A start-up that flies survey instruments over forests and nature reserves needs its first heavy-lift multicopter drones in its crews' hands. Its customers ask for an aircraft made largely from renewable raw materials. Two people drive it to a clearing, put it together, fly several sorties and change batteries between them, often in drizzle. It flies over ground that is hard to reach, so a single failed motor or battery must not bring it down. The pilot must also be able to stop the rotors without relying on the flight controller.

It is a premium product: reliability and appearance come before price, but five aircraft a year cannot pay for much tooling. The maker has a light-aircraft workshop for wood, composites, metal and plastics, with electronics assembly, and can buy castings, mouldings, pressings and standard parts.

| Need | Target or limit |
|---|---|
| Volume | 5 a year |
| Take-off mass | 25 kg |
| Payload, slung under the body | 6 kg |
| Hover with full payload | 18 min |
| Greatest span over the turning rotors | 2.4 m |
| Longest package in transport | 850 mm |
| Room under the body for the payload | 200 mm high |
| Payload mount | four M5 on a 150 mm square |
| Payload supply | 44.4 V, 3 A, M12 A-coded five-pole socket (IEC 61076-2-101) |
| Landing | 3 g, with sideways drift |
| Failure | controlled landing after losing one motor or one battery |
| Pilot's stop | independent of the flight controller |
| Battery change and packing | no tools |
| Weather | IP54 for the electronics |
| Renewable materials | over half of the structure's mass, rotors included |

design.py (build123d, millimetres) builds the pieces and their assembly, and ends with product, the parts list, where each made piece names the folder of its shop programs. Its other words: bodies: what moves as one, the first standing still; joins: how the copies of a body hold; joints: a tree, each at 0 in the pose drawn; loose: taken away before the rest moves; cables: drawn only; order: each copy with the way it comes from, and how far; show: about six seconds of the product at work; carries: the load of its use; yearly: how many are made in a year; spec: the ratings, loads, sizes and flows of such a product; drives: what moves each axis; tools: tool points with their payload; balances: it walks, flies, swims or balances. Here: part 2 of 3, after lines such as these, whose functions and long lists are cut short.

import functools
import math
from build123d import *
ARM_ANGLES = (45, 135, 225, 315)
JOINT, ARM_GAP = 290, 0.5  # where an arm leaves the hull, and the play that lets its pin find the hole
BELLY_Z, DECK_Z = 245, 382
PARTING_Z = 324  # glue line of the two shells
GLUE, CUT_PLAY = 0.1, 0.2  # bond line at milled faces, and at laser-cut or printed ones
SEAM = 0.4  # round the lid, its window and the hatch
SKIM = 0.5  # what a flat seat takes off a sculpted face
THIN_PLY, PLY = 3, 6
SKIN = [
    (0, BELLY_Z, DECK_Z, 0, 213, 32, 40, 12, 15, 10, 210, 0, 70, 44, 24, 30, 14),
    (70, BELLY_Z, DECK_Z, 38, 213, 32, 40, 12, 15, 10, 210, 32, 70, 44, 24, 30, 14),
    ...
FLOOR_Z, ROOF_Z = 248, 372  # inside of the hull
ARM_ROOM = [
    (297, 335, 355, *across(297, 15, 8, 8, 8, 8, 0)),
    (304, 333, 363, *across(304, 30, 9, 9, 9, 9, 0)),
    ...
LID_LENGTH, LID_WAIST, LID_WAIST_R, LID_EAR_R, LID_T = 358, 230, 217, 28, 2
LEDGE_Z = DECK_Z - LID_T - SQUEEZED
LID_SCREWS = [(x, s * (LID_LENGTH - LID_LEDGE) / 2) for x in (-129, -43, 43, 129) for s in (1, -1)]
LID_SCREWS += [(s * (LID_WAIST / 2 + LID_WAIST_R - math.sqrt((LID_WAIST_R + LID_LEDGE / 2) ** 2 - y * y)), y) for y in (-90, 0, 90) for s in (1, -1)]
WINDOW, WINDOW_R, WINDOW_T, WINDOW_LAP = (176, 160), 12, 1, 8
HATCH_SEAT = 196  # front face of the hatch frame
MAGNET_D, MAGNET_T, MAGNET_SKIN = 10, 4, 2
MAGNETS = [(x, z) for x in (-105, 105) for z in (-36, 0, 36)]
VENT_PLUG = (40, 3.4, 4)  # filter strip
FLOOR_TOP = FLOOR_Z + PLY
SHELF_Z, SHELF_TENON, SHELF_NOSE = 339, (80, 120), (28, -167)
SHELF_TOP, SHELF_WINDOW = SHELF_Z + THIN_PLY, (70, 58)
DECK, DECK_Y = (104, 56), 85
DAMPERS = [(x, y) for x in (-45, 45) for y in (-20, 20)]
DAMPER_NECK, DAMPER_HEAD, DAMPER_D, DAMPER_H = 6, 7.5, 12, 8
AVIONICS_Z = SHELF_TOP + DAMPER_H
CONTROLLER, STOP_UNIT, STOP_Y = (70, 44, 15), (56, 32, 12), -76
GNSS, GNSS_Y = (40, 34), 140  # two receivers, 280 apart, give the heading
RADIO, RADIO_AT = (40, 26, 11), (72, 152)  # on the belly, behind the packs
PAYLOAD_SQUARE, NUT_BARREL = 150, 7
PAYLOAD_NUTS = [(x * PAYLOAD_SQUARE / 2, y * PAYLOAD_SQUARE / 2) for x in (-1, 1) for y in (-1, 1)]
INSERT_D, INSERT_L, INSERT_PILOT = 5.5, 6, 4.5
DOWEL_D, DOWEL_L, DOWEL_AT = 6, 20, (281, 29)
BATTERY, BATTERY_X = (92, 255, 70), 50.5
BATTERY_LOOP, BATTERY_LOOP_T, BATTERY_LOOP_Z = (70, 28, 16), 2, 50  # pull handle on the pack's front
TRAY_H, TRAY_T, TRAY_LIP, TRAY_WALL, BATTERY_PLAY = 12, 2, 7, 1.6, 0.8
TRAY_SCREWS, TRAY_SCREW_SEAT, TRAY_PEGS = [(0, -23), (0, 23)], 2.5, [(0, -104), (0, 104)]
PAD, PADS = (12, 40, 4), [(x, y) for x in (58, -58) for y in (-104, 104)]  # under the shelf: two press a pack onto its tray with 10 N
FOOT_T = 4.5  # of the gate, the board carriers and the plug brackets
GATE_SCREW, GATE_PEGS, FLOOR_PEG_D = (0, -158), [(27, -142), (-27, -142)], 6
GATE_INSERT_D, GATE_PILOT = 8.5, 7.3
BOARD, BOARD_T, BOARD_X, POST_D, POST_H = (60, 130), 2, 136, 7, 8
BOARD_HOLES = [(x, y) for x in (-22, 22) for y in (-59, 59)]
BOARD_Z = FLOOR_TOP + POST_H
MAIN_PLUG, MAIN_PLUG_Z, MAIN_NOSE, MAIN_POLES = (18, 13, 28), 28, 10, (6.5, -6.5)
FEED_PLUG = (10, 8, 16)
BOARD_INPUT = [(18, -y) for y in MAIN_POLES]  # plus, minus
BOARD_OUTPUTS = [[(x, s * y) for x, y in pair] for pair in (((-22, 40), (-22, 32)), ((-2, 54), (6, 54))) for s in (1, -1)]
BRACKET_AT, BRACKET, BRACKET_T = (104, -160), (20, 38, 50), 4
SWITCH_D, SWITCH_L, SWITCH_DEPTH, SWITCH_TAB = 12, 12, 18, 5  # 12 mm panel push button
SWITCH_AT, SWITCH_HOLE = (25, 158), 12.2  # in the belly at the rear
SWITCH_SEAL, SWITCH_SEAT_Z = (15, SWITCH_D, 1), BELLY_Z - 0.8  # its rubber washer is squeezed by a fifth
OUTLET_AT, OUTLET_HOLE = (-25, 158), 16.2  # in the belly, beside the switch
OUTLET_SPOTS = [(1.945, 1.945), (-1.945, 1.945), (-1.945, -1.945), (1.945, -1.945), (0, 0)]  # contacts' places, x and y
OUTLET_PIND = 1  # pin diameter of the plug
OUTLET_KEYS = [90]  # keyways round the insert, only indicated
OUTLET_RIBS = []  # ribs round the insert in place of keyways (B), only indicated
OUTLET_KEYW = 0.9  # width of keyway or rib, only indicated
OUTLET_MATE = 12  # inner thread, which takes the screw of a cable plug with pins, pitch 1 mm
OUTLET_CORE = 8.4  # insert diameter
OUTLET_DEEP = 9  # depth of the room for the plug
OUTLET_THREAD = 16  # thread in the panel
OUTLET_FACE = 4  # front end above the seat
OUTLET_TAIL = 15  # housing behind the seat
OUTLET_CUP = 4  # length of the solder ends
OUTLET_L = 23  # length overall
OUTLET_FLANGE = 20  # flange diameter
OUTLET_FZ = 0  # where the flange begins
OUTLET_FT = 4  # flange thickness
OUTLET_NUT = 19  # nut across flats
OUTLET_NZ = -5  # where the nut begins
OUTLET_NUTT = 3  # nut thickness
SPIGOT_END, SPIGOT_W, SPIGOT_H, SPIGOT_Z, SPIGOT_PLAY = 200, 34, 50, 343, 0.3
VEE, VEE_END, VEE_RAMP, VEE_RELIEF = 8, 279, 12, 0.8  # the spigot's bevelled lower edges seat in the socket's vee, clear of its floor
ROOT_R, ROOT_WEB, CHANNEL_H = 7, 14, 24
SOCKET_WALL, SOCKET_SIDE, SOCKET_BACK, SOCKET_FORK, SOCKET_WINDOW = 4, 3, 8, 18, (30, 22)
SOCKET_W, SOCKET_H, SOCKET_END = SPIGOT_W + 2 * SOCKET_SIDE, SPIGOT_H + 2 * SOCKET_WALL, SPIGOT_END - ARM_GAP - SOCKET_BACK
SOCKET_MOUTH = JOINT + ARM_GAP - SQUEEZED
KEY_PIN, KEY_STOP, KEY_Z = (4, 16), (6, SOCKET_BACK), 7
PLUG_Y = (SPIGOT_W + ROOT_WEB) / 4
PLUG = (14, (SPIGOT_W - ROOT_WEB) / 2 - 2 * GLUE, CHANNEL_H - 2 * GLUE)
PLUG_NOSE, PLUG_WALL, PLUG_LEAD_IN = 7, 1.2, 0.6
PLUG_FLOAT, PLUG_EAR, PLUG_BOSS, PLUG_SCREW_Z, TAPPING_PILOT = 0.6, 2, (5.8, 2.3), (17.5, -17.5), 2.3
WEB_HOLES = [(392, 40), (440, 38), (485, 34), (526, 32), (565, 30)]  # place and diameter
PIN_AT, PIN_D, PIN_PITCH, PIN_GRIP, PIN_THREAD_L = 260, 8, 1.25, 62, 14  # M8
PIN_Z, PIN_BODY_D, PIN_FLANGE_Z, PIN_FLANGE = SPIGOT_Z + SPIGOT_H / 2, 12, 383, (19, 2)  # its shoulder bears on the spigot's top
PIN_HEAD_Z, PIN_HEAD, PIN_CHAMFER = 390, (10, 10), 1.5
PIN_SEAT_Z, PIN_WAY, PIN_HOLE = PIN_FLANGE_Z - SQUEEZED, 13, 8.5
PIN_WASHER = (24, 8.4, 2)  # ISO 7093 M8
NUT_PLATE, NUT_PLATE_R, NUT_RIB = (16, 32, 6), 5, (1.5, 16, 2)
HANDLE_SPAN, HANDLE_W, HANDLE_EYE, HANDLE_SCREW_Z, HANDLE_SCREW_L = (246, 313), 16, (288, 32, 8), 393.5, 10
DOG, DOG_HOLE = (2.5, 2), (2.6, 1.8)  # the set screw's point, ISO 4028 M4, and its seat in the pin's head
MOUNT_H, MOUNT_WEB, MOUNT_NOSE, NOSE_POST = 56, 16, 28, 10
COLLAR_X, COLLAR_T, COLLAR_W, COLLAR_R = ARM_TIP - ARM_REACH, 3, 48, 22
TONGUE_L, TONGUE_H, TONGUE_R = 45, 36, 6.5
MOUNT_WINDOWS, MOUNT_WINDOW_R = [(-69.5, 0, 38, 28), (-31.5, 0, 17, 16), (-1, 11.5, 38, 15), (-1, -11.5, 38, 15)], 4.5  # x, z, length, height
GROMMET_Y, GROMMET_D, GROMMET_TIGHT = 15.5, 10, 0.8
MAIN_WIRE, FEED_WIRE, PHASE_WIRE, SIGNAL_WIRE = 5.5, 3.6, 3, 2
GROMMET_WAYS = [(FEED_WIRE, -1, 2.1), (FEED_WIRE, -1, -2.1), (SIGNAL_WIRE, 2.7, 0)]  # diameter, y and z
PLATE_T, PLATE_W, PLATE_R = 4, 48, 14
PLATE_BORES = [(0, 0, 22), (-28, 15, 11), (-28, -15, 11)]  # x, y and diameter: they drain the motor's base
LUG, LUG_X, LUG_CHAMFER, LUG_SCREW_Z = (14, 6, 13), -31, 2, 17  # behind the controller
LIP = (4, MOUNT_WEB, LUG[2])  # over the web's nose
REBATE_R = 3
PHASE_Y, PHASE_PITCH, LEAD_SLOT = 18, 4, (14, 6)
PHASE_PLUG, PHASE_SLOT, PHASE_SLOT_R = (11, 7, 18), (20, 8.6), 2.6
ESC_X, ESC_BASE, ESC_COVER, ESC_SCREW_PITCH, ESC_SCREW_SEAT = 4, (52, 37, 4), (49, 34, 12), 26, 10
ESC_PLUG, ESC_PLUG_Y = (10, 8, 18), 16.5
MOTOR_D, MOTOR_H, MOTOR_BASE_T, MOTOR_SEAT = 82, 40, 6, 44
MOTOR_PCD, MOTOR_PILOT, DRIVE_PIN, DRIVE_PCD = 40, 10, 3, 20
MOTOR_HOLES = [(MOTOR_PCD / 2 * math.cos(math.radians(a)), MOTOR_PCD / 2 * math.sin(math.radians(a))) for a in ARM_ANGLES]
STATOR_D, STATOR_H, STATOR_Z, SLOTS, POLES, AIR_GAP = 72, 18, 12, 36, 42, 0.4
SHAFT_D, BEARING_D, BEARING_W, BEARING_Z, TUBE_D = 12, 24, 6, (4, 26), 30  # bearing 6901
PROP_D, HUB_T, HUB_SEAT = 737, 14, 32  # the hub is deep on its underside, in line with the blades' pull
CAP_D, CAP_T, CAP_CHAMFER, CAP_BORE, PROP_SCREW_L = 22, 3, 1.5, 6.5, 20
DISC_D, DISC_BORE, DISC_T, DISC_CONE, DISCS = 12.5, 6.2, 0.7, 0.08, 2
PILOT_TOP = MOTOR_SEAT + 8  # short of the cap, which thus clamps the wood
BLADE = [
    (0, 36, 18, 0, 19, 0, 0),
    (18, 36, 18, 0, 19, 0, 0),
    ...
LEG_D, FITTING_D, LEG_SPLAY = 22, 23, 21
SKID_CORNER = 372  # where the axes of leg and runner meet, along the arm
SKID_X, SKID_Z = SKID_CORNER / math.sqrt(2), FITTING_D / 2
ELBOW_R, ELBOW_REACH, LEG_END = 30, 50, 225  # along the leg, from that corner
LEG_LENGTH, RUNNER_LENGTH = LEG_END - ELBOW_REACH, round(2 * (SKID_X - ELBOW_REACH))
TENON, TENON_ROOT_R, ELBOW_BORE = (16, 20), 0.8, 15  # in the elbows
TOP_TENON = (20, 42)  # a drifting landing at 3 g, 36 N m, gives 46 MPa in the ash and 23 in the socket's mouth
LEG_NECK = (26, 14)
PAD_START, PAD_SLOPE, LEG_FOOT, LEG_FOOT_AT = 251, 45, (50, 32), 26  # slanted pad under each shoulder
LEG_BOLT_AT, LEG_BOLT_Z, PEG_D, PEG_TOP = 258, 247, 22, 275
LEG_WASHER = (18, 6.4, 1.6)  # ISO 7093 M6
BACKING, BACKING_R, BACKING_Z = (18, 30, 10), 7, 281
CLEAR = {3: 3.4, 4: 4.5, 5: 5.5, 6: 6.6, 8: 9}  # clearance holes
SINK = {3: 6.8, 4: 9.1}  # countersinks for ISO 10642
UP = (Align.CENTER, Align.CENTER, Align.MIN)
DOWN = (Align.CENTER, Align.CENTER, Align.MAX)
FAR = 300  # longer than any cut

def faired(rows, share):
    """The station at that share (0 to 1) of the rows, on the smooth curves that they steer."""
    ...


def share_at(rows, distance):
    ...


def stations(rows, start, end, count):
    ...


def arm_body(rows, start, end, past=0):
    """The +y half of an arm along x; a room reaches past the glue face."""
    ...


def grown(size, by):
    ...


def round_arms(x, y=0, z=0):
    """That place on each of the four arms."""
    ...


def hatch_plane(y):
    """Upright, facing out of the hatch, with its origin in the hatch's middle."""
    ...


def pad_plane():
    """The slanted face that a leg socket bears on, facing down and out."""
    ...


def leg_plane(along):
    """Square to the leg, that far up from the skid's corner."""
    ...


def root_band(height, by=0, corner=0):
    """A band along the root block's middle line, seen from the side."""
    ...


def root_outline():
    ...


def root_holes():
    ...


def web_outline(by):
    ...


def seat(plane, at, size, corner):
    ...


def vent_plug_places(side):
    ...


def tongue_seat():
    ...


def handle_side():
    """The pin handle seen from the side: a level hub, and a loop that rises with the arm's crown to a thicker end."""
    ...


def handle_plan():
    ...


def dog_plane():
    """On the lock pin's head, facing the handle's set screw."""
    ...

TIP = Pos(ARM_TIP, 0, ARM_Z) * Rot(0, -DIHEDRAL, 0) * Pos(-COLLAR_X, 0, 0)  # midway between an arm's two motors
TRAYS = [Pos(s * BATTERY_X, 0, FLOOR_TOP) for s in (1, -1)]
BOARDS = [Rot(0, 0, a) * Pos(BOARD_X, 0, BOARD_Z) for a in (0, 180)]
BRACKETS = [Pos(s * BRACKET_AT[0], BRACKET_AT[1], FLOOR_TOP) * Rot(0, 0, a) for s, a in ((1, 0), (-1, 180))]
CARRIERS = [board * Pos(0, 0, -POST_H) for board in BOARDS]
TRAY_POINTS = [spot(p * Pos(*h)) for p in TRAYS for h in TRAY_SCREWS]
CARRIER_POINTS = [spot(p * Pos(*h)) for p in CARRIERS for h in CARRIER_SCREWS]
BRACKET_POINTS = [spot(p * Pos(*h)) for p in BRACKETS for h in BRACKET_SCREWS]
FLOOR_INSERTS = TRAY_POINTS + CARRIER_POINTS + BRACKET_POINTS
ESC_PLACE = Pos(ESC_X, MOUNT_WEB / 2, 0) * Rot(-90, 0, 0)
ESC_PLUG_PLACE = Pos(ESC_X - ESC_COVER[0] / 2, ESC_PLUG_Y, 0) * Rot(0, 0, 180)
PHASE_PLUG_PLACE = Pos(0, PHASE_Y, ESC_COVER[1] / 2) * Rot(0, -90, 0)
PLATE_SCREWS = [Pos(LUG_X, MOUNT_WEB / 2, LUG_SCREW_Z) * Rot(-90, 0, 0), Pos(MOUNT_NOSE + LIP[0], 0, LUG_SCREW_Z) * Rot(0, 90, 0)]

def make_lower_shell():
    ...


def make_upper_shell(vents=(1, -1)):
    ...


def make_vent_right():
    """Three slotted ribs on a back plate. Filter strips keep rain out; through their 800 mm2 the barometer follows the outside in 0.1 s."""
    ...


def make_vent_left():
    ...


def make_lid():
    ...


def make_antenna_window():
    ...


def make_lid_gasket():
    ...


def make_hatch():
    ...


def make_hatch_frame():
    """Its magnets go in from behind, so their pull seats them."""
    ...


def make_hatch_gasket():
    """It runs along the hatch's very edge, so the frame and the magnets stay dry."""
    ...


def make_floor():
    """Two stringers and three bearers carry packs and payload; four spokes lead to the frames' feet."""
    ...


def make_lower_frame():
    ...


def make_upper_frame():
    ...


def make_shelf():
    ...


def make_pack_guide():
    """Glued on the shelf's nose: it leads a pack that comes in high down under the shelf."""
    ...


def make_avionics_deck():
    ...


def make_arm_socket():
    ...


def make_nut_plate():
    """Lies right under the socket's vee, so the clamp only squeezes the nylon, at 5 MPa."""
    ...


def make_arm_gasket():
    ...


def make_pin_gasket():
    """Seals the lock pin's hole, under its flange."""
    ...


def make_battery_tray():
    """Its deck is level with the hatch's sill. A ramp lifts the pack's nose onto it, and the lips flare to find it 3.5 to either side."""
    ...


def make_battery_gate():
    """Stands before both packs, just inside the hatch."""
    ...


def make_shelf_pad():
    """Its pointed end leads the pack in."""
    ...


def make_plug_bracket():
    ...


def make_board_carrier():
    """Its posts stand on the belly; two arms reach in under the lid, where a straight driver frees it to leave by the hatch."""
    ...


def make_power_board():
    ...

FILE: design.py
# ================================================================ arms
@functools.cache
def make_arm_left():
    with BuildPart() as half:
        add(arm_body(SKIN, JOINT + ARM_GAP, SKIN[-1][0]))
        with Locations(TIP * Pos(COLLAR_X + FAR / 2, 0, 0)):  # end face, against the collar
            Box(FAR, FAR, FAR, mode=Mode.SUBTRACT)
        add(arm_body(ARM_ROOM, ARM_ROOM[0][0], ARM_ROOM[-1][0], past=1), mode=Mode.SUBTRACT)
        extrude(root_band(SPIGOT_H + 2 * GLUE, GLUE, ROOT_R), amount=SPIGOT_W / 2 + GLUE, both=True, mode=Mode.SUBTRACT)
        extrude(web_outline(2 * GLUE), amount=THIN_PLY / 2 + GLUE, both=True, mode=Mode.SUBTRACT)
        extrude(tongue_seat(), amount=MOUNT_WEB / 2 + GLUE, both=True, mode=Mode.SUBTRACT)
    return half.part


def make_arm_right():
    with BuildPart() as half:
        add(make_arm_left())
        mirror(about=Plane.XZ, mode=Mode.REPLACE)
    return half.part


def make_shear_web():
    with BuildPart() as web:
        extrude(web_outline(0), amount=THIN_PLY / 2, both=True)
        with BuildSketch(Plane.XZ):
            for x, hole in WEB_HOLES:
                with Locations((x, sum(faired(SKIN, share_at(SKIN, x))[1:3]) / 2)):
                    Circle(hole / 2)
        extrude(amount=THIN_PLY, both=True, mode=Mode.SUBTRACT)
    return web.part


def make_root_block():
    """An I-beam of upright plies, so damp leaves its height alone: its spigot goes into the socket, and the leads run in its two channels."""
    keel = SPIGOT_Z - SPIGOT_H / 2
    with BuildPart() as block:
        extrude(root_outline(), amount=SPIGOT_W / 2, both=True)
        for side in (1, -1):
            channel = root_band(CHANNEL_H, 1).translate((0, side * ROOT_WEB / 2, 0))
            extrude(channel, amount=SPIGOT_W, dir=(0, side, 0), mode=Mode.SUBTRACT)
            root, rim = side * (SPIGOT_W / 2 - VEE), side * (SPIGOT_W / 2 + 1)
            with BuildSketch(Plane.YZ.offset(VEE_END), mode=Mode.PRIVATE) as bevel:  # it runs out short of the gasket
                Polygon((root, keel), (rim, keel), (rim, keel + VEE + 1), align=None)
            extrude(bevel.sketch, amount=VEE_END - SPIGOT_END, dir=(-1, 0, 0), mode=Mode.SUBTRACT)
            revolve(bevel.sketch, Axis((VEE_END, 0, keel), (0, 1, 0)), 90, mode=Mode.SUBTRACT)
        extrude(root_holes(), amount=ROOT_WEB, both=True, mode=Mode.SUBTRACT)
        with Locations((PIN_AT, 0, PIN_Z)):
            CounterBoreHole(PIN_HOLE / 2, PIN_WASHER[0] / 2 + GLUE, PIN_WASHER[2])
        with Locations(*[Plane((SPIGOT_END, 0, SPIGOT_Z + z), z_dir=(-1, 0, 0)) for z in (KEY_Z, -KEY_Z)]):
            Hole(KEY_PIN[0] / 2 + GLUE / 2, KEY_PIN[1] / 2)
    return block.part


def make_lock_pin():
    """A shouldered screw; z = 0 is the shoulder. 2.8 N m presses the spigot into its vee with 2 kN, of which full thrust takes back 1.4."""
    flange, head = PIN_FLANGE_Z - PIN_Z, PIN_HEAD_Z - PIN_Z
    with BuildPart() as pin:
        Cylinder(PIN_D / 2, PIN_GRIP, align=DOWN)
        Cylinder(PIN_BODY_D / 2, head, align=UP)
        with Locations((0, 0, flange)):
            Cylinder(PIN_FLANGE[0] / 2, PIN_FLANGE[1], align=UP)
        with Locations((0, 0, head)):
            Cylinder(PIN_HEAD[0] / 2, PIN_HEAD[1], align=UP)
        rims = pin.edges().filter_by(GeomType.CIRCLE).sort_by(Axis.Z)
        chamfer([rims[0], rims[-1]], PIN_CHAMFER)
        with Locations(dog_plane()):  # marked through the handle at a trial fitting, so that this lies along the arm when tight
            Hole(DOG_HOLE[0] / 2, DOG_HOLE[1])
    return pin.part


def make_pin_handle():
    """The lever of the lock pin: it swings all round, and 55 N at its end tightens. The dog point of its set screw drives the pin."""
    with BuildPart() as handle:
        extrude(handle_side(), amount=HANDLE_W, both=True)
        extrude(handle_plan(), amount=FAR, mode=Mode.INTERSECT)
        with Locations(Plane((PIN_AT, 0, HANDLE_SCREW_Z), z_dir=(-1, 0, 0))):  # M4
            Cylinder(4 / 2, FAR, align=UP, mode=Mode.SUBTRACT)
    return handle.part


def mount_windows():
    with BuildSketch(Plane.XZ) as windows:
        for x, z, length, height in MOUNT_WINDOWS:
            with Locations((x, z)):
                RectangleRounded(length, height, MOUNT_WINDOW_R)
    return windows.sketch


def lug_rebate(side):
    return seat(Plane.XZ.offset(-side * MOUNT_WEB / 2), (LUG_X, side * (MOUNT_H / 2 - PLATE_T)), grown((LUG[0], 2 * LUG[2]), GLUE), REBATE_R)


def make_tip_mount():
    """Tongue, collar and web; the motor plates lie on the web, and a controller on each side of it."""
    with BuildPart() as mount:
        with BuildSketch(Plane.XZ):
            with Locations((COLLAR_X, 0)):
                RectangleRounded(2 * TONGUE_L, TONGUE_H, TONGUE_R)
                Rectangle(MOUNT_NOSE - COLLAR_X, MOUNT_H - 2 * PLATE_T, align=(Align.MIN, Align.CENTER))
        extrude(amount=MOUNT_WEB / 2, both=True)
        extrude(mount_windows(), amount=MOUNT_WEB, both=True, mode=Mode.SUBTRACT)
        with BuildSketch(Plane.YZ.offset(COLLAR_X)):
            RectangleRounded(COLLAR_W, MOUNT_H, COLLAR_R)
            with GridLocations(2 * GROMMET_Y, 0, 2, 1):
                Circle(GROMMET_D / 2, mode=Mode.SUBTRACT)
        extrude(amount=COLLAR_T)
        for side, flip in ((1, 0), (-1, 180)):
            extrude(lug_rebate(side), amount=LUG[1], both=True, mode=Mode.SUBTRACT)
            with Locations(*[Rot(flip, 0, 0) * screw for screw in PLATE_SCREWS]):
                Cylinder(4 / 2, MOUNT_WEB + LIP[0], align=DOWN, mode=Mode.SUBTRACT)  # M4
        with Locations(Plane.XZ):
            with Locations((ESC_X - ESC_SCREW_PITCH / 2, 0), (ESC_X + ESC_SCREW_PITCH / 2, 0)):
                Hole(3 / 2)  # M3
    return mount.part


def make_motor_plate():
    """Its motor is screwed on first; then its lug and its lip are screwed to the mount, clear of the controller."""
    under = MOUNT_H / 2 - PLATE_T
    back, nose = COLLAR_X + COLLAR_T + 2 * GLUE, MOUNT_NOSE + LIP[0]
    with BuildPart() as plate:
        with Locations((LUG_X, (MOUNT_WEB - LUG[1]) / 2, under)):
            Box(*LUG, align=DOWN)
        chamfer(plate.edges().filter_by(Axis.Y).group_by(Axis.Z)[0], LUG_CHAMFER)
        with BuildSketch(Plane.XY.offset(under)):
            with Locations(((back + nose) / 2, 0)):
                RectangleRounded(nose - back, PLATE_W, PLATE_R)
            with Locations(*MOTOR_HOLES):  # motor base: four M4 on a 40 mm circle
                Circle(CLEAR[4] / 2, mode=Mode.SUBTRACT)
            for x, y, bore in PLATE_BORES:
                with Locations((x, y)):
                    Circle(bore / 2, mode=Mode.SUBTRACT)
            with Locations((0, PHASE_Y)):
                RectangleRounded(*PHASE_SLOT, PHASE_SLOT_R, mode=Mode.SUBTRACT)
        extrude(amount=PLATE_T)
        with Locations((nose - LIP[0] / 2, 0, under)):
            Box(*LIP, align=DOWN)
        with Locations(*PLATE_SCREWS):
            CounterSinkHole(CLEAR[4] / 2, SINK[4] / 2, LUG[1], counter_sink_angle=90)
    return plate.part


def blade_section(station):
    """An ellipse at the hub; with "nose" it becomes a cambered section, thickest near its leading edge."""
    radius, chord, lead, rise, thick, angle, nose = station
    aft = -Vector(0, math.cos(math.radians(angle)), math.sin(math.radians(angle)))
    up, edge = aft.cross(Vector(1, 0, 0)), Vector(radius, lead, rise)
    crest, tail = chord * (0.5 - 0.4 * nose), 0.55 * (1 - 1.3 * nose)
    arcs = []
    for high in (thick * (1 + 1.2 * nose) / 2, -thick * (1 - 1.2 * nose) / 2):
        fore = [(0, 0), (0, 0.55 * high), (0.45 * crest, high), (crest, high)]
        rear = [(crest, high), (crest + (0.55 - 0.2 * nose) * (chord - crest), high), (chord, math.copysign(tail * thick / 2, high)), (chord, 0)]
        arcs += [Edge.make_bezier(*[edge + aft * a + up * b for a, b in points]) for points in (fore, rear)]
    return Wire(arcs)


def blades():
    sections = [blade_section(s) for s in stations(BLADE, 0, PROP_D / 2, 24)]
    faces = [*Shell.make_loft(sections).faces(), Face(sections[-1])]
    return Solid(Shell(faces + [f.rotate(Axis.Z, 180) for f in faces]))


@functools.cache
def make_propeller_ccw():
    """29 x 10.5 inch, from a block of maple veneer."""
    with BuildPart() as propeller:
        add(blades())
        with Locations((0, 0, HUB_T / 2)):
            Box(PROP_D, 2 * HUB_SEAT, HUB_T, align=UP, mode=Mode.SUBTRACT)
        with Locations((0, 0, -HUB_T / 2)):
            Cylinder(HUB_SEAT / 2, HUB_T, align=DOWN, mode=Mode.SUBTRACT)
        Hole(MOTOR_PILOT / 2)
        with GridLocations(DRIVE_PCD, 0, 2, 1):  # drive pins along the grain, so the fibres beside the bore run uncut from blade to blade
            Hole(DRIVE_PIN / 2 + GLUE)
    return propeller.part


def make_propeller_cw():
    with BuildPart() as propeller:
        add(make_propeller_ccw())
        mirror(about=Plane.XZ, mode=Mode.REPLACE)
    return propeller.part


def make_propeller_cap():
    """Spreads the disc springs' 1.3 kN (1.6 N m) over the hub, at 4.4 MPa."""
    with BuildPart() as cap:
        Cylinder(CAP_D / 2, CAP_T, align=UP)
        chamfer(cap.edges().sort_by(Axis.Z)[-1], CAP_CHAMFER)
        Hole(CAP_BORE / 2)
    return cap.part


# ================================================================ skids
def skid_rod(length, top):
    """A rod with a tenon at each end; z = 0 is the lower shoulder."""
    with BuildPart() as rod:
        Cylinder(LEG_D / 2, length, align=UP)
        Cylinder(TENON[0] / 2, TENON[1], align=DOWN)
        with Locations((0, 0, length)):
            Cylinder(top[0] / 2, top[1], align=UP)
        rims = rod.edges().filter_by(GeomType.CIRCLE).filter_by(lambda e: e.radius < LEG_D / 2 - SKIM).sort_by(Axis.Z)
        fillet(rims[1:3], TENON_ROOT_R)
        rims = rod.edges().filter_by(GeomType.CIRCLE).sort_by(Axis.Z)
        chamfer([rims[0], rims[-1]], 1)
    return rod.part


def make_leg():
    return skid_rod(LEG_LENGTH, TOP_TENON)


def make_runner():
    return skid_rod(RUNNER_LENGTH, TENON)


ELBOW_ANGLE = math.acos(math.sin(math.radians(LEG_SPLAY)) / math.sqrt(2))  # between leg and runner


def make_elbow():
    """Flat in xy: the runner leaves along x, the leg at the elbow's angle to it."""
    ways = [Vector(1, 0), Vector(math.cos(ELBOW_ANGLE), math.sin(ELBOW_ANGLE))]
    mouths = [Plane(ways[0] * (SKID_X - RUNNER_LENGTH / 2), z_dir=ways[0]), Plane(ways[1] * ELBOW_REACH, z_dir=ways[1])]
    with BuildPart() as elbow:
        with BuildLine():
            FilletPolyline(mouths[0].origin, (0, 0, 0), mouths[1].origin, radius=ELBOW_R)
        with BuildSketch(mouths[0]):
            Circle(FITTING_D / 2)
            Circle(ELBOW_BORE / 2, mode=Mode.SUBTRACT)
        sweep()
        with Locations(*mouths):
            CounterSinkHole(TENON[0] / 2 + CUT_PLAY, TENON[0] / 2 + TENON_ROOT_R, TENON[1] + SKIM, counter_sink_angle=90)
    return elbow.part


def make_leg_socket():
    """It flares onto the pad under the shoulder. The bolt (2.5 N m, 2.1 kN) draws the level top of its peg against the pocket's roof,
    so it drives nothing along the pad; the peg stands 11 deep on its outer side, where a landing presses it with 4 MPa."""
    with BuildPart() as socket:
        with BuildSketch(leg_plane(LEG_END + LEG_NECK[1])):
            Circle(LEG_NECK[0] / 2)
        with BuildSketch(pad_plane()):
            with Locations((LEG_FOOT_AT, 0)):
                Ellipse(LEG_FOOT[0] / 2, LEG_FOOT[1] / 2)
        loft(ruled=True)
        with Locations(leg_plane(LEG_END)):
            Cylinder(LEG_NECK[0] / 2, LEG_NECK[1], align=UP)
        with Locations((LEG_BOLT_AT, 0, PEG_TOP)):
            Cylinder(PEG_D / 2 - GLUE, PEG_TOP - LEG_BOLT_Z, align=DOWN)
        chamfer(socket.faces().filter_by(Plane.XY).sort_by(Axis.Z)[-1].edges(), 1)
        with Locations(leg_plane(LEG_END).location * Rot(180, 0, 0)):
            CounterSinkHole(TOP_TENON[0] / 2 + CUT_PLAY, TOP_TENON[0] / 2 + TENON_ROOT_R, TOP_TENON[1] + SKIM, counter_sink_angle=90)
        with Locations((LEG_BOLT_AT, 0, LEG_BOLT_Z)):
            Cylinder(CLEAR[6] / 2, FAR, mode=Mode.SUBTRACT)
            Cylinder(LEG_WASHER[0] / 2 + SEAM, FAR, align=DOWN, mode=Mode.SUBTRACT)
    return socket.part


def make_backing_plate():
    with BuildPart() as plate:
        with BuildSketch():
            RectangleRounded(*BACKING[:2], BACKING_R)
            Circle(6 / 2, mode=Mode.SUBTRACT)  # M6
        extrude(amount=BACKING[2])
    return plate.part


# ================================================================ bought: the motor, with its base on z = 0
def turned(*profile):
    with BuildPart() as part:
        with BuildSketch(Plane.XZ):
            Polygon(*profile, align=None)
        revolve(axis=Axis.Z)
    return part.part


def make_motor_base():
    low, high, bore = BEARING_Z[0] + BEARING_W, BEARING_Z[1], BEARING_D / 2
    rim = MOTOR_D / 2 - 1
    with BuildPart() as base:
        add(turned((bore, 0), (PLATE_W / 2 + 1, 0), (rim - 3, 4), (rim, MOTOR_BASE_T - 1), (rim, MOTOR_BASE_T), (TUBE_D / 2, MOTOR_BASE_T), (TUBE_D / 2, high + BEARING_W),
                   (bore, high + BEARING_W), (bore, high), (bore - 1.5, high), (bore - 1.5, low), (bore, low)))
        with Locations(*MOTOR_HOLES):
            Hole(4 / 2)  # M4
        with BuildSketch():
            with Locations((0, PHASE_Y)):
                SlotOverall(*LEAD_SLOT)
        extrude(amount=MOTOR_BASE_T, mode=Mode.SUBTRACT)
    return base.part


def make_motor_stator():
    with BuildPart() as stator:
        with BuildSketch(Plane.XY.offset(STATOR_Z)):
            with PolarLocations(STATOR_D / 2 - 7, SLOTS):
                Rectangle(13.9, 2.4)
            Circle(STATOR_D / 2 - 12)
            Circle(TUBE_D / 2, mode=Mode.SUBTRACT)
        extrude(amount=STATOR_H)
    return stator.part


def make_motor_winding():
    with BuildPart() as winding:
        with PolarLocations(STATOR_D / 2 - 6, SLOTS):
            with Locations((0, 0, STATOR_Z + STATOR_H / 2)):
                Box(9, 4.2, STATOR_H + 5)
        with BuildSketch(Plane.XY.offset(STATOR_Z - 4)):  # the links between the coils
            Circle(STATOR_D / 2 - 6)
            Circle(PHASE_Y - 1, mode=Mode.SUBTRACT)
        extrude(amount=2)
        with Locations((0, PHASE_Y, MOTOR_BASE_T)):  # the three lead ends
            Box(3 * PHASE_PITCH - 1, 3, 3, align=UP)
        add(make_motor_stator(), mode=Mode.SUBTRACT)
    return winding.part


def make_motor_bell():
    r, skirt, pilot = MOTOR_D / 2, MOTOR_BASE_T + 0.6, PILOT_TOP
    with BuildPart() as bell:
        add(turned((r - 1.5, skirt), (r, skirt), (r, MOTOR_H - 1.5), (r - 1.5, MOTOR_H), (HUB_SEAT / 2 - 1, MOTOR_H), (HUB_SEAT / 2 - 1, MOTOR_SEAT),
                   (MOTOR_PILOT / 2 - 0.05, MOTOR_SEAT), (MOTOR_PILOT / 2 - 0.05, pilot - 0.5), (MOTOR_PILOT / 2 - 0.5, pilot), (3, pilot), (3, MOTOR_H - 2),
                   (SHAFT_D / 2, MOTOR_H - 2), (SHAFT_D / 2, BEARING_Z[1] + BEARING_W), (SHAFT_D / 2 + 1.5, BEARING_Z[1] + BEARING_W), (TUBE_D / 2, MOTOR_H - 3), (r - 1.5, MOTOR_H - 3)))
        with Locations((0, 0, MOTOR_SEAT)):
            with GridLocations(DRIVE_PCD, 0, 2, 1):
                Cylinder(DRIVE_PIN / 2, 5, align=UP)
    return bell.part


def make_motor_magnets():
    inner = STATOR_D / 2 + AIR_GAP
    with BuildPart() as ring:
        with BuildSketch(Plane.XY.offset(STATOR_Z)):
            Circle(MOTOR_D / 2 - 1.5)  # steel flux ring
            Circle(inner + 1.8, mode=Mode.SUBTRACT)
            with PolarLocations(inner + 1, POLES):
                Rectangle(2, 4.4)
        extrude(amount=STATOR_H)
    return ring.part


def make_motor_shaft():
    """With its end screw and washer, on which the lower rotor hangs."""
    r, end = SHAFT_D / 2, BEARING_Z[0]
    return turned((0, end - 3.2), (r - 2, end - 3.2), (r - 2, end - 1.2), (r + 1.5, end - 1.2), (r + 1.5, end), (r, end), (r, MOTOR_H - 2), (0, MOTOR_H - 2))


def make_bearing_outer():
    with BuildPart() as ring:
        Cylinder(BEARING_D / 2, BEARING_W, align=UP)
        Hole(SHAFT_D / 2 + 2.05)
    return ring.part


def make_bearing_inner():
    with BuildPart() as ring:
        Cylinder(SHAFT_D / 2 + 2, BEARING_W, align=UP)
        Hole(SHAFT_D / 2)
    return ring.part


# ================================================================ bought: electrics
def case(size, corner):
    with BuildPart() as box:
        with BuildSketch():
            RectangleRounded(*size[:2], corner)
        extrude(amount=size[2])
        chamfer(box.edges().group_by(Axis.Z)[-1], corner / 3)
    return box.part


def make_esc_base():
    with BuildPart() as base:
        add(case(ESC_BASE, 2))
        with GridLocations(ESC_SCREW_PITCH, 0, 2, 1):
            Hole(CLEAR[3] / 2)
    return base.part


def make_esc_cover():
    """With a keyed socket for the arm's lead in its end, and one for the motor's in its edge."""
    top = ESC_BASE[2] + ESC_COVER[2]
    with BuildPart() as cover:
        with Locations((0, 0, ESC_BASE[2])):
            add(case(ESC_COVER, 3))
        with Locations((0, 0, top)):
            with GridLocations(ESC_SCREW_PITCH, 0, 2, 1):
                CounterBoreHole(CLEAR[3] / 2, 3, top - ESC_SCREW_SEAT)
        for place, size in ((ESC_PLUG_PLACE, ESC_PLUG), (PHASE_PLUG_PLACE, PHASE_PLUG)):
            extrude(ESC_PLACE.inverse() * place * plug_key(size, PLUG_WALL), amount=-PLUG_NOSE, mode=Mode.SUBTRACT)
    return cover.part


def plug_key(size, inset):
    with BuildSketch(Plane.YZ) as key:
        Rectangle(*grown(size[1:], -inset))
        chamfer(key.vertices().group_by(Axis.Y)[-1].sort_by(Axis.X)[-1], 2)
    return key.sketch


def plug_half(size, nose, male):
    """One half of a keyed plug, mating along x at x = 0: the male half lies on +x, and its nose enters the other."""
    with BuildPart() as half:
        Box(*size, align=(Align.MIN if male else Align.MAX, Align.CENTER, Align.CENTER))
        extrude(plug_key(size, PLUG_WALL + 0.1 * male), amount=-nose, mode=Mode.ADD if male else Mode.SUBTRACT)
        ends = half.faces().sort_by(Axis.X)
        chamfer(ends[0].edges() if male else ends[-1].inner_wires()[0].edges(), PLUG_LEAD_IN)
    return half.part


def make_arm_plug():
    return plug_half(PLUG, PLUG_NOSE, True)


def make_arm_receptacle():
    """Its two ears float on the socket's bosses, under screws that seat on those, so it follows the plug and carries none of the arm."""
    with BuildPart() as receptacle:
        add(plug_half(PLUG, PLUG_NOSE, False))
        with BuildSketch(Plane.YZ.offset(-SOCKET_BACK)):
            SlotCenterToCenter(2 * PLUG_SCREW_Z[0], PLUG[1], rotation=90)
            with Locations(*[(0, z) for z in PLUG_SCREW_Z]):
                Circle(PLUG_BOSS[0] / 2 + PLUG_FLOAT, mode=Mode.SUBTRACT)
        extrude(amount=-PLUG_EAR)
    return receptacle.part


def make_battery_plug():
    return plug_half(MAIN_PLUG, MAIN_NOSE, True)


def make_battery_receptacle():
    return plug_half(MAIN_PLUG, MAIN_NOSE, False)


def make_battery():
    with BuildPart() as pack:
        Box(*BATTERY, align=UP)
        fillet(pack.edges(), 3)
        with BuildSketch(Plane.XY.offset(BATTERY_LOOP_Z)):  # the handle takes three fingers
            with Locations((0, -BATTERY[1] / 2)):
                loop = (BATTERY_LOOP[0], 2 * BATTERY_LOOP[1])
                RectangleRounded(*loop, 12)
                RectangleRounded(*grown(loop, -BATTERY_LOOP_T), 12 - BATTERY_LOOP_T, mode=Mode.SUBTRACT)
        extrude(amount=BATTERY_LOOP[2] / 2, both=True)
    return pack.part


def make_grommet():
    """Lies along x; the collar's hole squeezes it onto its three leads."""
    with BuildPart() as grommet:
        with BuildSketch(Plane.YZ):
            Circle((GROMMET_D + GROMMET_TIGHT) / 2)
            for d, y, z in GROMMET_WAYS:
                with Locations((y, z)):
                    Circle(d / 2, mode=Mode.SUBTRACT)
        extrude(amount=COLLAR_T + 2)
    return grommet.part


def make_flight_controller():
    return case(CONTROLLER, 4)


def make_satellite_receiver():
    with BuildPart() as puck:
        Cylinder(GNSS[0] / 2, GNSS[1], align=UP)
        fillet(puck.edges().sort_by(Axis.Z)[-1], 4)
    return puck.part


def make_radio():
    return case(RADIO, 2)


def make_switch():
    """The head seats on z = 0."""
    r = SWITCH_D / 2
    with BuildPart() as switch:
        add(turned((0, 1.8), (4.5, 1.8), (4.5, 1.5), (r + 0.2, 1.5), (r + 1, 0.7), (r + 1, 0), (r, 0), (r, -SWITCH_L), (r - 1, -SWITCH_L), (r - 1, -SWITCH_DEPTH), (0, -SWITCH_DEPTH)))
        with Locations((2.5, 0, -SWITCH_DEPTH), (-2.5, 0, -SWITCH_DEPTH)):
            Box(0.5, 2.2, SWITCH_TAB, align=DOWN)
    return switch.part


def make_outlet_shell():
    with BuildPart() as shell:
        with Locations((0, 0, -OUTLET_TAIL)):
            Cylinder(OUTLET_THREAD / 2, OUTLET_TAIL + OUTLET_FACE, align=(Align.CENTER, Align.CENTER, Align.MIN))
        with Locations((0, 0, OUTLET_FZ)):
            Cylinder(OUTLET_FLANGE / 2, OUTLET_FT, align=(Align.CENTER, Align.CENTER, Align.MIN))
        chamfer(shell.faces().sort_by(Axis.Z)[-1].edges(), 0.4)
        Cylinder(OUTLET_MATE / 2, 3 * OUTLET_L, mode=Mode.SUBTRACT)
    return shell.part


def make_outlet_insert():
    with BuildPart() as insert:
        with Locations((0, 0, -OUTLET_TAIL)):
            Cylinder(OUTLET_MATE / 2 - 0.03, OUTLET_TAIL + OUTLET_FACE - OUTLET_DEEP, align=(Align.CENTER, Align.CENTER, Align.MIN))
            Cylinder(OUTLET_CORE / 2, OUTLET_TAIL + OUTLET_FACE - 0.5, align=(Align.CENTER, Align.CENTER, Align.MIN))
        for turn in OUTLET_KEYS:  # keyways of the coding
            with Locations(Location((0, 0, OUTLET_FACE), (0, 0, turn)) * Location((OUTLET_CORE / 2, 0, 0))):
                Box(0.7, OUTLET_KEYW, 2 * OUTLET_DEEP, mode=Mode.SUBTRACT)
        for turn in OUTLET_RIBS:  # coding B has a rib instead, so that no A plug enters
            with Locations(Location((0, 0, OUTLET_FACE - 0.5 - OUTLET_DEEP / 2), (0, 0, turn)) * Location((OUTLET_CORE / 2, 0, 0))):
                Box(1.2, OUTLET_KEYW, OUTLET_DEEP)
        with Locations(*OUTLET_SPOTS):
            Cylinder(OUTLET_PIND / 2 + 0.23, 3 * OUTLET_L, mode=Mode.SUBTRACT)
    return insert.part


def make_outlet_contacts():
    with BuildPart() as contacts:
        with BuildSketch(Plane.XY.offset(-OUTLET_TAIL - OUTLET_CUP)):
            with Locations(*OUTLET_SPOTS):
                Circle(OUTLET_PIND / 2 + 0.2)
        extrude(amount=OUTLET_L - 0.8)
        for z, depth in ((OUTLET_FACE - 0.8, -OUTLET_DEEP), (-OUTLET_TAIL - OUTLET_CUP, OUTLET_CUP - 0.8)):  # for the plug's pins, and for the solder
            with BuildSketch(Plane.XY.offset(z)):
                with Locations(*OUTLET_SPOTS):
                    Circle(OUTLET_PIND / 2 + 0.02)
            extrude(amount=depth, mode=Mode.SUBTRACT)
    return contacts.part


def make_outlet_nut():
    with BuildPart() as nut:
        with BuildSketch(Plane.XY.offset(OUTLET_NZ)):
            RegularPolygon(OUTLET_NUT / 2, 6, major_radius=False)
            Circle(OUTLET_THREAD / 2 + 0.04, mode=Mode.SUBTRACT)
        extrude(amount=OUTLET_NUTT)
    return nut.part


def make_switch_nut():
    return hexagon(14, 3, SWITCH_D)


# ================================================================ bought: fasteners
def hexagon(flats, height, bore):
    with BuildPart() as part:
        with BuildSketch():
            RegularPolygon(flats / 2, 6, major_radius=False)
            Circle(bore / 2, mode=Mode.SUBTRACT)
        extrude(amount=height)
    return part.part


def socket_screw(d, length, head, key, sunk=False):
    """ISO 4762, or ISO 10642 if sunk."""
    top = 0 if sunk else d
    crown = [(d / 2, (d - head) / 2), (head / 2, 0)] if sunk else [(d / 2, 0), (head / 2, 0), (head / 2, 0.9 * d), (head / 2 - 0.1 * d, d)]
    with BuildPart() as screw:
        add(turned((0, -length), (0.4 * d, -length), (d / 2, 0.1 * d - length), *crown, (0, top)))
        with BuildSketch(Plane.XY.offset(top)):
            RegularPolygon(key / 2, 6, major_radius=False)
        extrude(amount=-0.45 * d, mode=Mode.SUBTRACT)
    return screw.part


def make_button_screw():
    """ISO 7380 M6."""
    with BuildPart() as screw:
        add(turned((0, -PROP_SCREW_L), (2.4, -PROP_SCREW_L), (3, 0.6 - PROP_SCREW_L), (3, 0), (5.25, 0), (5.25, 0.5), (4.7, 1.4), (3.7, 2.5), (2.4, 3.3), (0, 3.3)))
        with BuildSketch(Plane.XY.offset(3.3)):
            RegularPolygon(4 / 2, 6, major_radius=False)
        extrude(amount=-2.1, mode=Mode.SUBTRACT)
    return screw.part


def make_tapping_screw():
    """Pan head, 2.9 x 9.5."""
    return turned((0, -9.5), (0.3, -9.5), (1.45, -7.2), (1.45, 0), (2.75, 0), (2.75, 1.4), (1.8, 2.4), (0, 2.4))


def make_flange_screw():
    """The same, with a washer head."""
    with BuildPart() as screw:
        add(make_tapping_screw())
        Cylinder(9 / 2, 0.8, align=UP)
    return screw.part

def make_disc_spring():
    """DIN 2093 A 12.5, as fitted."""
    return turned((DISC_D / 2, 0), (DISC_D / 2, DISC_T), (DISC_BORE / 2, DISC_T + DISC_CONE), (DISC_BORE / 2, DISC_CONE))


def make_set_screw():
    """ISO 4028 M4."""
    with BuildPart() as screw:
        Cylinder(4 / 2, HANDLE_SCREW_L - DOG[1], align=DOWN)
        chamfer(screw.edges().sort_by(Axis.Z)[0], 0.45)
        Cylinder(DOG[0] / 2, HANDLE_SCREW_L, align=DOWN)
        with BuildSketch():
            RegularPolygon(2 / 2, 6, major_radius=False)
        extrude(amount=-2.3, mode=Mode.SUBTRACT)
    return screw.part


def make_thumb_screw():
    """DIN 464 M5 x 10."""
    return turned((0, -10), (2, -10), (2.5, -9.5), (2.5, 0), (5, 0), (5, 7.5), (9.5, 7.5), (10, 8), (10, 11), (9.5, 11.5), (0, 11.5))


def ring(outer, bore, height):
    with BuildPart() as part:
        Cylinder(outer / 2, height, align=UP)
        Hole(bore / 2)
    return part.part


def rod(d, length):
    with BuildPart() as part:
        Cylinder(d / 2, length, align=UP)
        chamfer(part.edges().filter_by(GeomType.CIRCLE), 0.04 * d)
    return part.part


def make_payload_nut():
    """M5, closed at the top, with its flange on z = 0: the payload pulls the flange onto the floor."""
    barrel = NUT_BARREL / 2 - 0.05
    mouth = BELLY_Z - FLOOR_TOP
    return turned((2.5, mouth), (barrel, mouth), (barrel, 0), (9, 0), (9, 1.2), (barrel, 1.2), (barrel, 4), (0, 4), (0, 3), (2.5, 3))


def make_damper():
    """A rubber ball with a neck and a head at each end; z = 0 is the shelf's top."""
    neck, head, h = DAMPER_NECK / 2, DAMPER_HEAD / 2, DAMPER_H
    half = [(neck - 1, -THIN_PLY - 2), (head, -THIN_PLY), (neck, -THIN_PLY), (neck, 0), (head + 1, 0), (DAMPER_D / 2, h / 3)]
    return turned((1.5, half[0][1]), *half, *[(r, h - z) for r, z in half[::-1]], (1.5, h - half[0][1]))


# ================================================================ places
ARMS = [Rot(0, 0, a) for a in ARM_ANGLES]
TIPS = [arm * TIP for arm in ARMS]
DRIVES = [tip * Rot(flip, 0, 0) for flip in (0, 180) for tip in TIPS]  # four upper, then four lower
MOTORS = [drive * Pos(0, 0, MOUNT_H / 2) for drive in DRIVES]
HUB_Z = MOUNT_H / 2 + MOTOR_SEAT + HUB_T / 2
HUBS = [tip * Pos(0, 0, z) * Rot(0, 0, 90) for z in (HUB_Z, -HUB_Z) for tip in TIPS]  # blades square to the arm
# 1 is anticlockwise, seen from above. The lower propeller of each arm has the other hand from the upper one, so that all torques cancel
SPINS = (-1, 1, -1, 1, 1, -1, 1, -1)
ROTORS = [motor * Rot(0, 0, 90) for motor in MOTORS]
ESCS = [drive * ESC_PLACE for drive in DRIVES]
PLUGS = [arm * Pos(SPIGOT_END, side * PLUG_Y, SPIGOT_Z) for side in (1, -1) for arm in ARMS]
RECEPTACLES = [plug * Pos(-ARM_GAP, 0, 0) for plug in PLUGS]
KEY_PINS = [arm * Pos(SPIGOT_END - KEY_PIN[1] / 2, 0, SPIGOT_Z + spin * KEY_Z) * Rot(0, 90, 0) for arm, spin in zip(ARMS, SPINS)]
KEY_STOPS = [arm * Pos(SOCKET_END, 0, SPIGOT_Z - spin * KEY_Z) * Rot(0, 90, 0) for arm, spin in zip(ARMS, SPINS)]
OUTLET_PLACE = Pos(*OUTLET_AT, BELLY_Z) * Rot(180, 0, 0)
MAIN_PLUGS = [bracket * Pos(0, 0, MAIN_PLUG_Z) * Rot(0, 0, 180) for bracket in BRACKETS]


def on_board(board, poles, size):
    """The mating face of a socket that stands on these two holes, with its key toward plus."""
    plus, minus = (Vector(*p, BOARD_T + size[0]) for p in poles)
    return board * Plane((plus + minus) / 2, (0, 0, 1), plus - minus).location


INPUTS = [on_board(board, BOARD_INPUT, MAIN_PLUG) for board in BOARDS]
OUTPUTS = [on_board(board, poles, FEED_PLUG) for board in BOARDS for poles in BOARD_OUTPUTS]


def elbow_place(arm):
    corner = (arm * Pos(SKID_CORNER, 0, SKID_Z)).position
    runner, leg = Vector(0, -math.copysign(1, corner.Y)), Plane(arm * leg_plane(0).location).z_dir
    return Plane(corner, runner, runner.cross(leg)).location


if __name__ == "__main__":
    insert = ring(INSERT_D, 3, INSERT_L)
    magnet = rod(MAGNET_D, MAGNET_T)
    m3x10 = socket_screw(3, 10, 5.5, 2.5)
    radio = make_radio()

    def at(places, piece):
        return [place * piece for place in places]

    assembly = Compound(children=[
        Location() * make_lower_shell(),  # Lower shell-1
        Location() * make_upper_shell(),  # Upper shell-1
        *at(round_arms(*DOWEL_AT, PARTING_Z - DOWEL_L / 2), rod(DOWEL_D, DOWEL_L)),  # Dowel
        Location() * make_vent_right(),  # Vent right-1
        Location() * make_vent_left(),  # Vent left-1
        *at(vent_plug_places(1) + vent_plug_places(-1), Box(*VENT_PLUG)),  # Vent plug
        Pos(0, 0, FLOOR_Z) * make_floor(),  # Floor-1
        *at([Pos(x, y, FLOOR_TOP) for x, y in PAYLOAD_NUTS], make_payload_nut()),  # Payload nut
        *at([Pos(x, y, FLOOR_TOP - INSERT_L) for x, y in FLOOR_INSERTS], insert),  # Floor insert
        ARMS[0] * Rot(90, 0, 0) * make_lower_frame(),  # Lower frame-1
        ARMS[1] * Rot(90, 0, 0) * make_upper_frame(),  # Upper frame-1
        *at(round_arms(0, 0, SPIGOT_Z), make_arm_socket()),  # Arm socket
        *at(round_arms(PIN_AT, 0, SPIGOT_Z - SOCKET_H / 2 - NUT_PLATE[2]), make_nut_plate()),  # Nut plate
        *at(KEY_STOPS, rod(*KEY_STOP)),  # Key stop
        *at([p * Plane.YZ.location for p in round_arms(SOCKET_MOUTH, 0, SPIGOT_Z)], make_arm_gasket()),  # Arm gasket
        *at(RECEPTACLES, make_arm_receptacle()),  # Arm receptacle
        *at([p * Pos(-SOCKET_BACK - PLUG_BOSS[1], 0, z) * Rot(0, -90, 0) for p in RECEPTACLES for z in PLUG_SCREW_Z], make_flange_screw()),  # Receptacle screw
        Pos(0, 0, SHELF_Z) * make_shelf(),  # Shelf-1
        Location() * make_pack_guide(),  # Pack guide-1
        *at([Pos(x, DECK_Y + y, SHELF_TOP) for x, y in DAMPERS], make_damper()),  # Damper
        Pos(0, DECK_Y, AVIONICS_Z) * make_avionics_deck(),  # Avionics deck-1
        Pos(0, DECK_Y, AVIONICS_Z + THIN_PLY) * make_flight_controller(),  # Flight controller-1
        *at([Pos(0, y, SHELF_TOP) for y in (-GNSS_Y, GNSS_Y)], make_satellite_receiver()),  # Satellite receiver
        Pos(0, STOP_Y, SHELF_TOP) * case(STOP_UNIT, 3),  # Stop receiver-1
        Pos(*RADIO_AT, FLOOR_Z) * radio,  # Control receiver-1
        Pos(-RADIO_AT[0], RADIO_AT[1], FLOOR_Z) * radio,  # Telemetry radio-1
        *at(TRAYS, make_battery_tray()),  # Battery tray
        *at([Pos(x, y, FLOOR_TOP + TRAY_SCREW_SEAT) for x, y in TRAY_POINTS], socket_screw(3, 8, 5.5, 2.5)),  # Tray screw
        *at([tray * Pos(0, 0, TRAY_H) for tray in TRAYS], make_battery()),  # Battery
        *at([Pos(x, y, SHELF_Z - PAD[2]) for x, y in PADS], make_shelf_pad()),  # Shelf pad
        Pos(0, 0, FLOOR_TOP) * make_battery_gate(),  # Battery gate-1
        Pos(*GATE_SCREW, FLOOR_TOP - INSERT_L) * ring(GATE_INSERT_D, 5, INSERT_L),  # Gate insert-1
        Pos(*GATE_SCREW, FLOOR_TOP + FOOT_T) * make_thumb_screw(),  # Gate screw-1
        *at(BRACKETS, make_plug_bracket()),  # Plug bracket
        *at([Pos(x, y, FLOOR_TOP + FOOT_T) for x, y in BRACKET_POINTS], m3x10),  # Bracket screw
        *at(MAIN_PLUGS, make_battery_receptacle()),  # Battery receptacle
        *at(MAIN_PLUGS, make_battery_plug()),  # Battery plug
        Pos(*SWITCH_AT, SWITCH_SEAT_Z) * Rot(180, 0, 0) * make_switch(),  # Safety switch-1
        Pos(*SWITCH_AT, BELLY_Z - SWITCH_SEAL[2]) * ring(*SWITCH_SEAL),  # Switch seal-1
        Pos(*SWITCH_AT, FLOOR_Z) * make_switch_nut(),  # Switch nut-1
        OUTLET_PLACE * make_outlet_shell(),  # Payload socket shell-1
        OUTLET_PLACE * make_outlet_insert(),  # Payload socket insert-1
        OUTLET_PLACE * make_outlet_contacts(),  # Payload socket contacts-1
        Pos(0, 0, FLOOR_Z - BELLY_Z + OUTLET_NZ + OUTLET_NUTT) * OUTLET_PLACE * make_outlet_nut(),  # Payload socket nut-1
        *at(CARRIERS, make_board_carrier()),  # Board carrier
        *at([Pos(x, y, FLOOR_TOP + FOOT_T) for x, y in CARRIER_POINTS], m3x10),  # Carrier screw
        *at(BOARDS, make_power_board()),  # Power board
        *at([board * Pos(x, y, BOARD_T) for board in BOARDS for x, y in BOARD_HOLES], make_tapping_screw()),  # Board screw
        *at(INPUTS, make_battery_receptacle()),  # Input socket
        *at(INPUTS, make_battery_plug()),  # Input plug
        *at(OUTPUTS, plug_half(FEED_PLUG, PLUG_NOSE, False)),  # Feed socket
        *at(OUTPUTS, plug_half(FEED_PLUG, PLUG_NOSE, True)),  # Feed plug
        *at([Pos(x, y, DECK_Z - LID_T - INSERT_L) for x, y in LID_SCREWS], insert),  # Lid insert
        Pos(0, 0, LEDGE_Z) * make_lid_gasket(),  # Lid gasket-1
        Pos(0, 0, DECK_Z) * make_lid(),  # Lid-1
        Pos(0, 0, DECK_Z - WINDOW_T) * make_antenna_window(),  # Antenna window-1
        *at([Pos(x, y, DECK_Z) for x, y in LID_SCREWS], socket_screw(3, 8, 6.7, 2, sunk=True)),  # Lid screw
        hatch_plane(HATCH_SEAT).location * make_hatch_frame(),  # Hatch frame-1
        hatch_plane(HATCH_SEAT).location * make_hatch_gasket(),  # Hatch gasket-1
        *at([hatch_plane(HATCH_SEAT - MAGNET_SKIN - MAGNET_T).location * Pos(*p) for p in MAGNETS], magnet),  # Frame magnet
        Location() * make_hatch(),  # Hatch-1
        *at([hatch_plane(HATCH_SEAT).location * Pos(*p) for p in MAGNETS], magnet),  # Hatch magnet
        *at(round_arms(LEG_BOLT_AT, 0, BACKING_Z), make_backing_plate()),  # Backing plate
        *at(ARMS, make_leg_socket()),  # Leg socket
        *at(round_arms(LEG_BOLT_AT, 0, LEG_BOLT_Z - LEG_WASHER[2]), ring(*LEG_WASHER)),  # Leg washer
        *at([p * Rot(180, 0, 0) for p in round_arms(LEG_BOLT_AT, 0, LEG_BOLT_Z - LEG_WASHER[2])], socket_screw(6, 45, 10, 5)),  # Leg bolt
        *at([arm * leg_plane(ELBOW_REACH).location for arm in ARMS], make_leg()),  # Leg
        *at([elbow_place(arm) for arm in ARMS], make_elbow()),  # Elbow
        *at([Pos(x, RUNNER_LENGTH / 2, SKID_Z) * Rot(90, 0, 0) for x in (SKID_X, -SKID_X)], make_runner()),  # Runner
        *at(ARMS, make_arm_left()),  # Arm left
        *at(ARMS, make_arm_right()),  # Arm right
        *at(ARMS, make_shear_web()),  # Shear web
        *at(ARMS, make_root_block()),  # Root block
        *at(PLUGS, make_arm_plug()),  # Arm plug
        *at(KEY_PINS, rod(*KEY_PIN)),  # Key pin
        *at(round_arms(PIN_AT, 0, PIN_Z - PIN_WASHER[2]), ring(*PIN_WASHER)),  # Pin washer
        *at(round_arms(PIN_AT, 0, PIN_SEAT_Z), make_pin_gasket()),  # Pin gasket
        *at(round_arms(PIN_AT, 0, PIN_Z), make_lock_pin()),  # Lock pin
        *at(ARMS, make_pin_handle()),  # Pin handle
        *at([p * Rot(0, -90, 0) for p in round_arms(PIN_AT - PIN_HEAD[0] / 2 + DOG_HOLE[1] - HANDLE_SCREW_L, 0, HANDLE_SCREW_Z)], make_set_screw()),  # Handle screw
        *at(TIPS, make_tip_mount()),  # Tip mount
        *at([d * Pos(COLLAR_X, GROMMET_Y, 0) for d in DRIVES], make_grommet()),  # Grommet
        *at(DRIVES, make_motor_plate()),  # Motor plate
        *at([d * screw for d in DRIVES for screw in PLATE_SCREWS], socket_screw(4, 12, 9, 2.5, sunk=True)),  # Plate screw
        *at(ESCS, make_esc_base()),  # Controller base
        *at(ESCS, make_esc_cover()),  # Controller cover
        *at([d * ESC_PLUG_PLACE for d in DRIVES], plug_half(ESC_PLUG, PLUG_NOSE, True)),  # Controller plug
        *at([d * PHASE_PLUG_PLACE for d in DRIVES], plug_half(PHASE_PLUG, PLUG_NOSE, True)),  # Motor plug
        *at([e * Pos(s * ESC_SCREW_PITCH / 2, 0, ESC_SCREW_SEAT) for e in ESCS for s in (1, -1)], socket_screw(3, 16, 5.5, 2.5)),  # Controller screw
        *at([m * Pos(x, y, -PLATE_T) * Rot(180, 0, 0) for m in MOTORS for x, y in MOTOR_HOLES], socket_screw(4, 10, 7, 3)),  # Motor screw
        *at(MOTORS, make_motor_base()),  # Motor base
        *at(MOTORS, make_motor_stator()),  # Motor stator
        *at(MOTORS, make_motor_winding()),  # Motor winding
        *at([m * Pos(0, 0, z) for m in MOTORS for z in BEARING_Z], make_bearing_outer()),  # Motor bearing outer
        *at([m * Pos(0, 0, z) for m in MOTORS for z in BEARING_Z], make_bearing_inner()),  # Motor bearing inner
        *at(ROTORS, make_motor_shaft()),  # Motor shaft
        *at(ROTORS, make_motor_magnets()),  # Motor magnets
        *at(ROTORS, make_motor_bell()),  # Motor bell
        *at([hub for hub, spin in zip(HUBS, SPINS) if spin > 0], make_propeller_ccw()),  # Propeller CCW
        *at([hub for hub, spin in zip(HUBS, SPINS) if spin < 0], make_propeller_cw()),  # Propeller CW
        *at([r * Pos(0, 0, MOTOR_SEAT + HUB_T) for r in ROTORS], make_propeller_cap()),  # Propeller cap
        *at([r * Pos(0, 0, MOTOR_SEAT + HUB_T + CAP_T + k * DISC_T) for r in ROTORS for k in range(DISCS)], make_disc_spring()),  # Disc spring
        *at([r * Pos(0, 0, MOTOR_SEAT + HUB_T + CAP_T + DISCS * DISC_T + DISC_CONE) for r in ROTORS], make_button_screw()),  # Propeller screw
    ])


# ================================================================ wiring
# Rails: each 44.4 V pack (70 A in hover for both, 160 A each at full thrust) -> anti-spark plug -> 8 AWG pair -> plug on its power board.
#   Right board -> four plugs and 12 AWG pairs (40 A peak) -> arm sockets and plugs -> plugs at the upper controllers -> motor plugs -> upper motors.
#   Left board  -> the same way -> lower controllers and motors; and through a 4 A fuse -> the payload socket (spare on the right board).
#   Each board's 5 V, 1.5 A converter and its voltage signal -> flight controller; either board carries all avionics but the stop receiver (0.9 A).
#   Each board's second 5 V converter -> a diode on the board -> stop receiver and, through it, the controllers' inputs; neither needs a supply from the flight controller.
#   Every lead is made up on the bench, with its plugs, which pass the frames' windows.
# Signals: flight controller -> stop receiver -> one four-core lead to each of the eight controllers: throttle, telemetry of speed and
#   current, 5 V and signal ground. The controllers' inputs are isolated, so no motor current flows there (no encoders; they brake electrically).
#   Both satellite receivers, the control receiver, the telemetry radio and the payload's bus and trigger hang on the flight controller's ports.
#   The heading comes from the line between the two satellite receivers, not from a compass, so the currents don't turn it.
# Start: the safety switch is pressed with the rotors still. It only permits arming, and lapses when the packs are unplugged;
#   the pilot walks clear and starts the motors by radio.
# Stop: the button is on the pilot's own stop transmitter. The stop receiver then opens all eight throttle lines, whatever the flight
#   controller does, and the controllers brake. Nobody goes near turning rotors; at rest the plugs cut the supply.
X, Y, Z = Vector(1, 0, 0), Vector(0, 1, 0), Vector(0, 0, 1)
POLE_COLOURS = ("red", "black")
PLUG_PINS = (1, -7, 8)  # plus, minus and signal, above the plug's middle


def placed(place, *stops):
    """Stops (point, heading) moved to that place."""
    turn = Location((0, 0, 0), place.orientation)
    return [((place * Pos(Vector(p))).position, (turn * Pos(Vector(way))).position) for p, way in stops]


def mirrored(stops):
    return [(Vector(-p.X, p.Y, p.Z), Vector(-way.X, way.Y, way.Z)) for p, way in placed(Location(), *stops)]


def cable(d, colour, stops):
    return {"d": d, "finish": f"{colour} rubber", "through": [["airframe", [round(v, 2) for v in Vector(p)], [round(v, 3) for v in Vector(way).normalized()]] for p, way in stops]}


def battery_wires(k):
    side, wires = (1, -1)[k], []
    for pole, (colour, rise) in enumerate(zip(POLE_COLOURS, MAIN_POLES)):
        z = FLOOR_TOP + MAIN_PLUG_Z + rise
        lead = [((BATTERY_X, -BATTERY[1] / 2, z), -Y), ((BRACKET_AT[0] - MAIN_PLUG[0], BRACKET_AT[1], z), X)]
        hole = (BOARDS[k] * Pos(*BOARD_INPUT[pole], BOARD_T + 2 * MAIN_PLUG[0])).position
        x, bend = abs(hole.X) + 10 + 16 * pole, 24 + hole.Y
        feed = [((BRACKET_AT[0] + MAIN_PLUG[0], BRACKET_AT[1], z), X), ((139, -152, z - rise / 4), X + Y), ((150, -141, z - rise / 4), X + Y), ((x, -90, BOARD_Z + 36 + hole.Y), Y + Z * 0.4),
                ((abs(hole.X) + 2, hole.Y - bend, hole.Z + bend), Y), ((abs(hole.X), hole.Y, hole.Z), -Z)]
        wires += [cable(MAIN_WIRE, colour, stops if side > 0 else mirrored(stops)) for stops in (lead, feed)]
    return wires


def feed_wires(k):
    """From one board to its four arm plugs. The far pairs arch over its ends and cross under the trays, plus beside minus."""
    wires, top, low = [], BOARD_Z + BOARD_T + 2 * FEED_PLUG[0], FLOOR_TOP + 7
    for arm, output in zip(ARMS, (2, 0, 1, 3)):
        for pole, colour in enumerate(POLE_COLOURS):
            far, end, through = output < 2, 1 if output % 2 == 0 else -1, arm in (ARMS[0], ARMS[2])
            x, y = BOARD_OUTPUTS[output][pole]
            x, u = x + BOARD_X, 163 + 7 * pole
            if far:
                lane = end * (70 + 4 * pole + 9 * k)
                stops = [((x, y, top), Z), ((x, (y + lane) / 2, top + abs(lane - y) / 2), Y * end), ((x, lane, top), -Z), ((x, lane, low + 12), -Z), ((x - 12, lane, low), -X), ((-112, lane, low), -X)]
                stops += [((-144 - 5 * pole, -88 - 4 * k, low + 6 + 10 * pole), Z - X - Y * 1.5)] if through else [((-132 + 3 * pole, 86 + 6 * pole + 4 * k, low + 22 - 6 * pole), Y + Z * 1.5)]
            else:
                stops = [((x, y, top), Z), ((x + 4 * through, y + end * 16, top + 14), Y * end + X * 0.3 * through)]
            if through:  # through the frame's window to the plug on its far side
                stops += placed(arm, ((u + 24, -26, 283), Y + X * 0.5), ((u + 26, 0, 281), Y), ((u + 13, PLUG_Y + 6, 295), Z - X))
            stops += placed(arm, ((u, PLUG_Y, 320), Z), ((SPIGOT_END - ARM_GAP - PLUG[0], PLUG_Y, SPIGOT_Z + PLUG_PINS[pole]), X))
            wires.append(cable(FEED_WIRE, colour, mirrored(stops) if k else stops))
    return wires
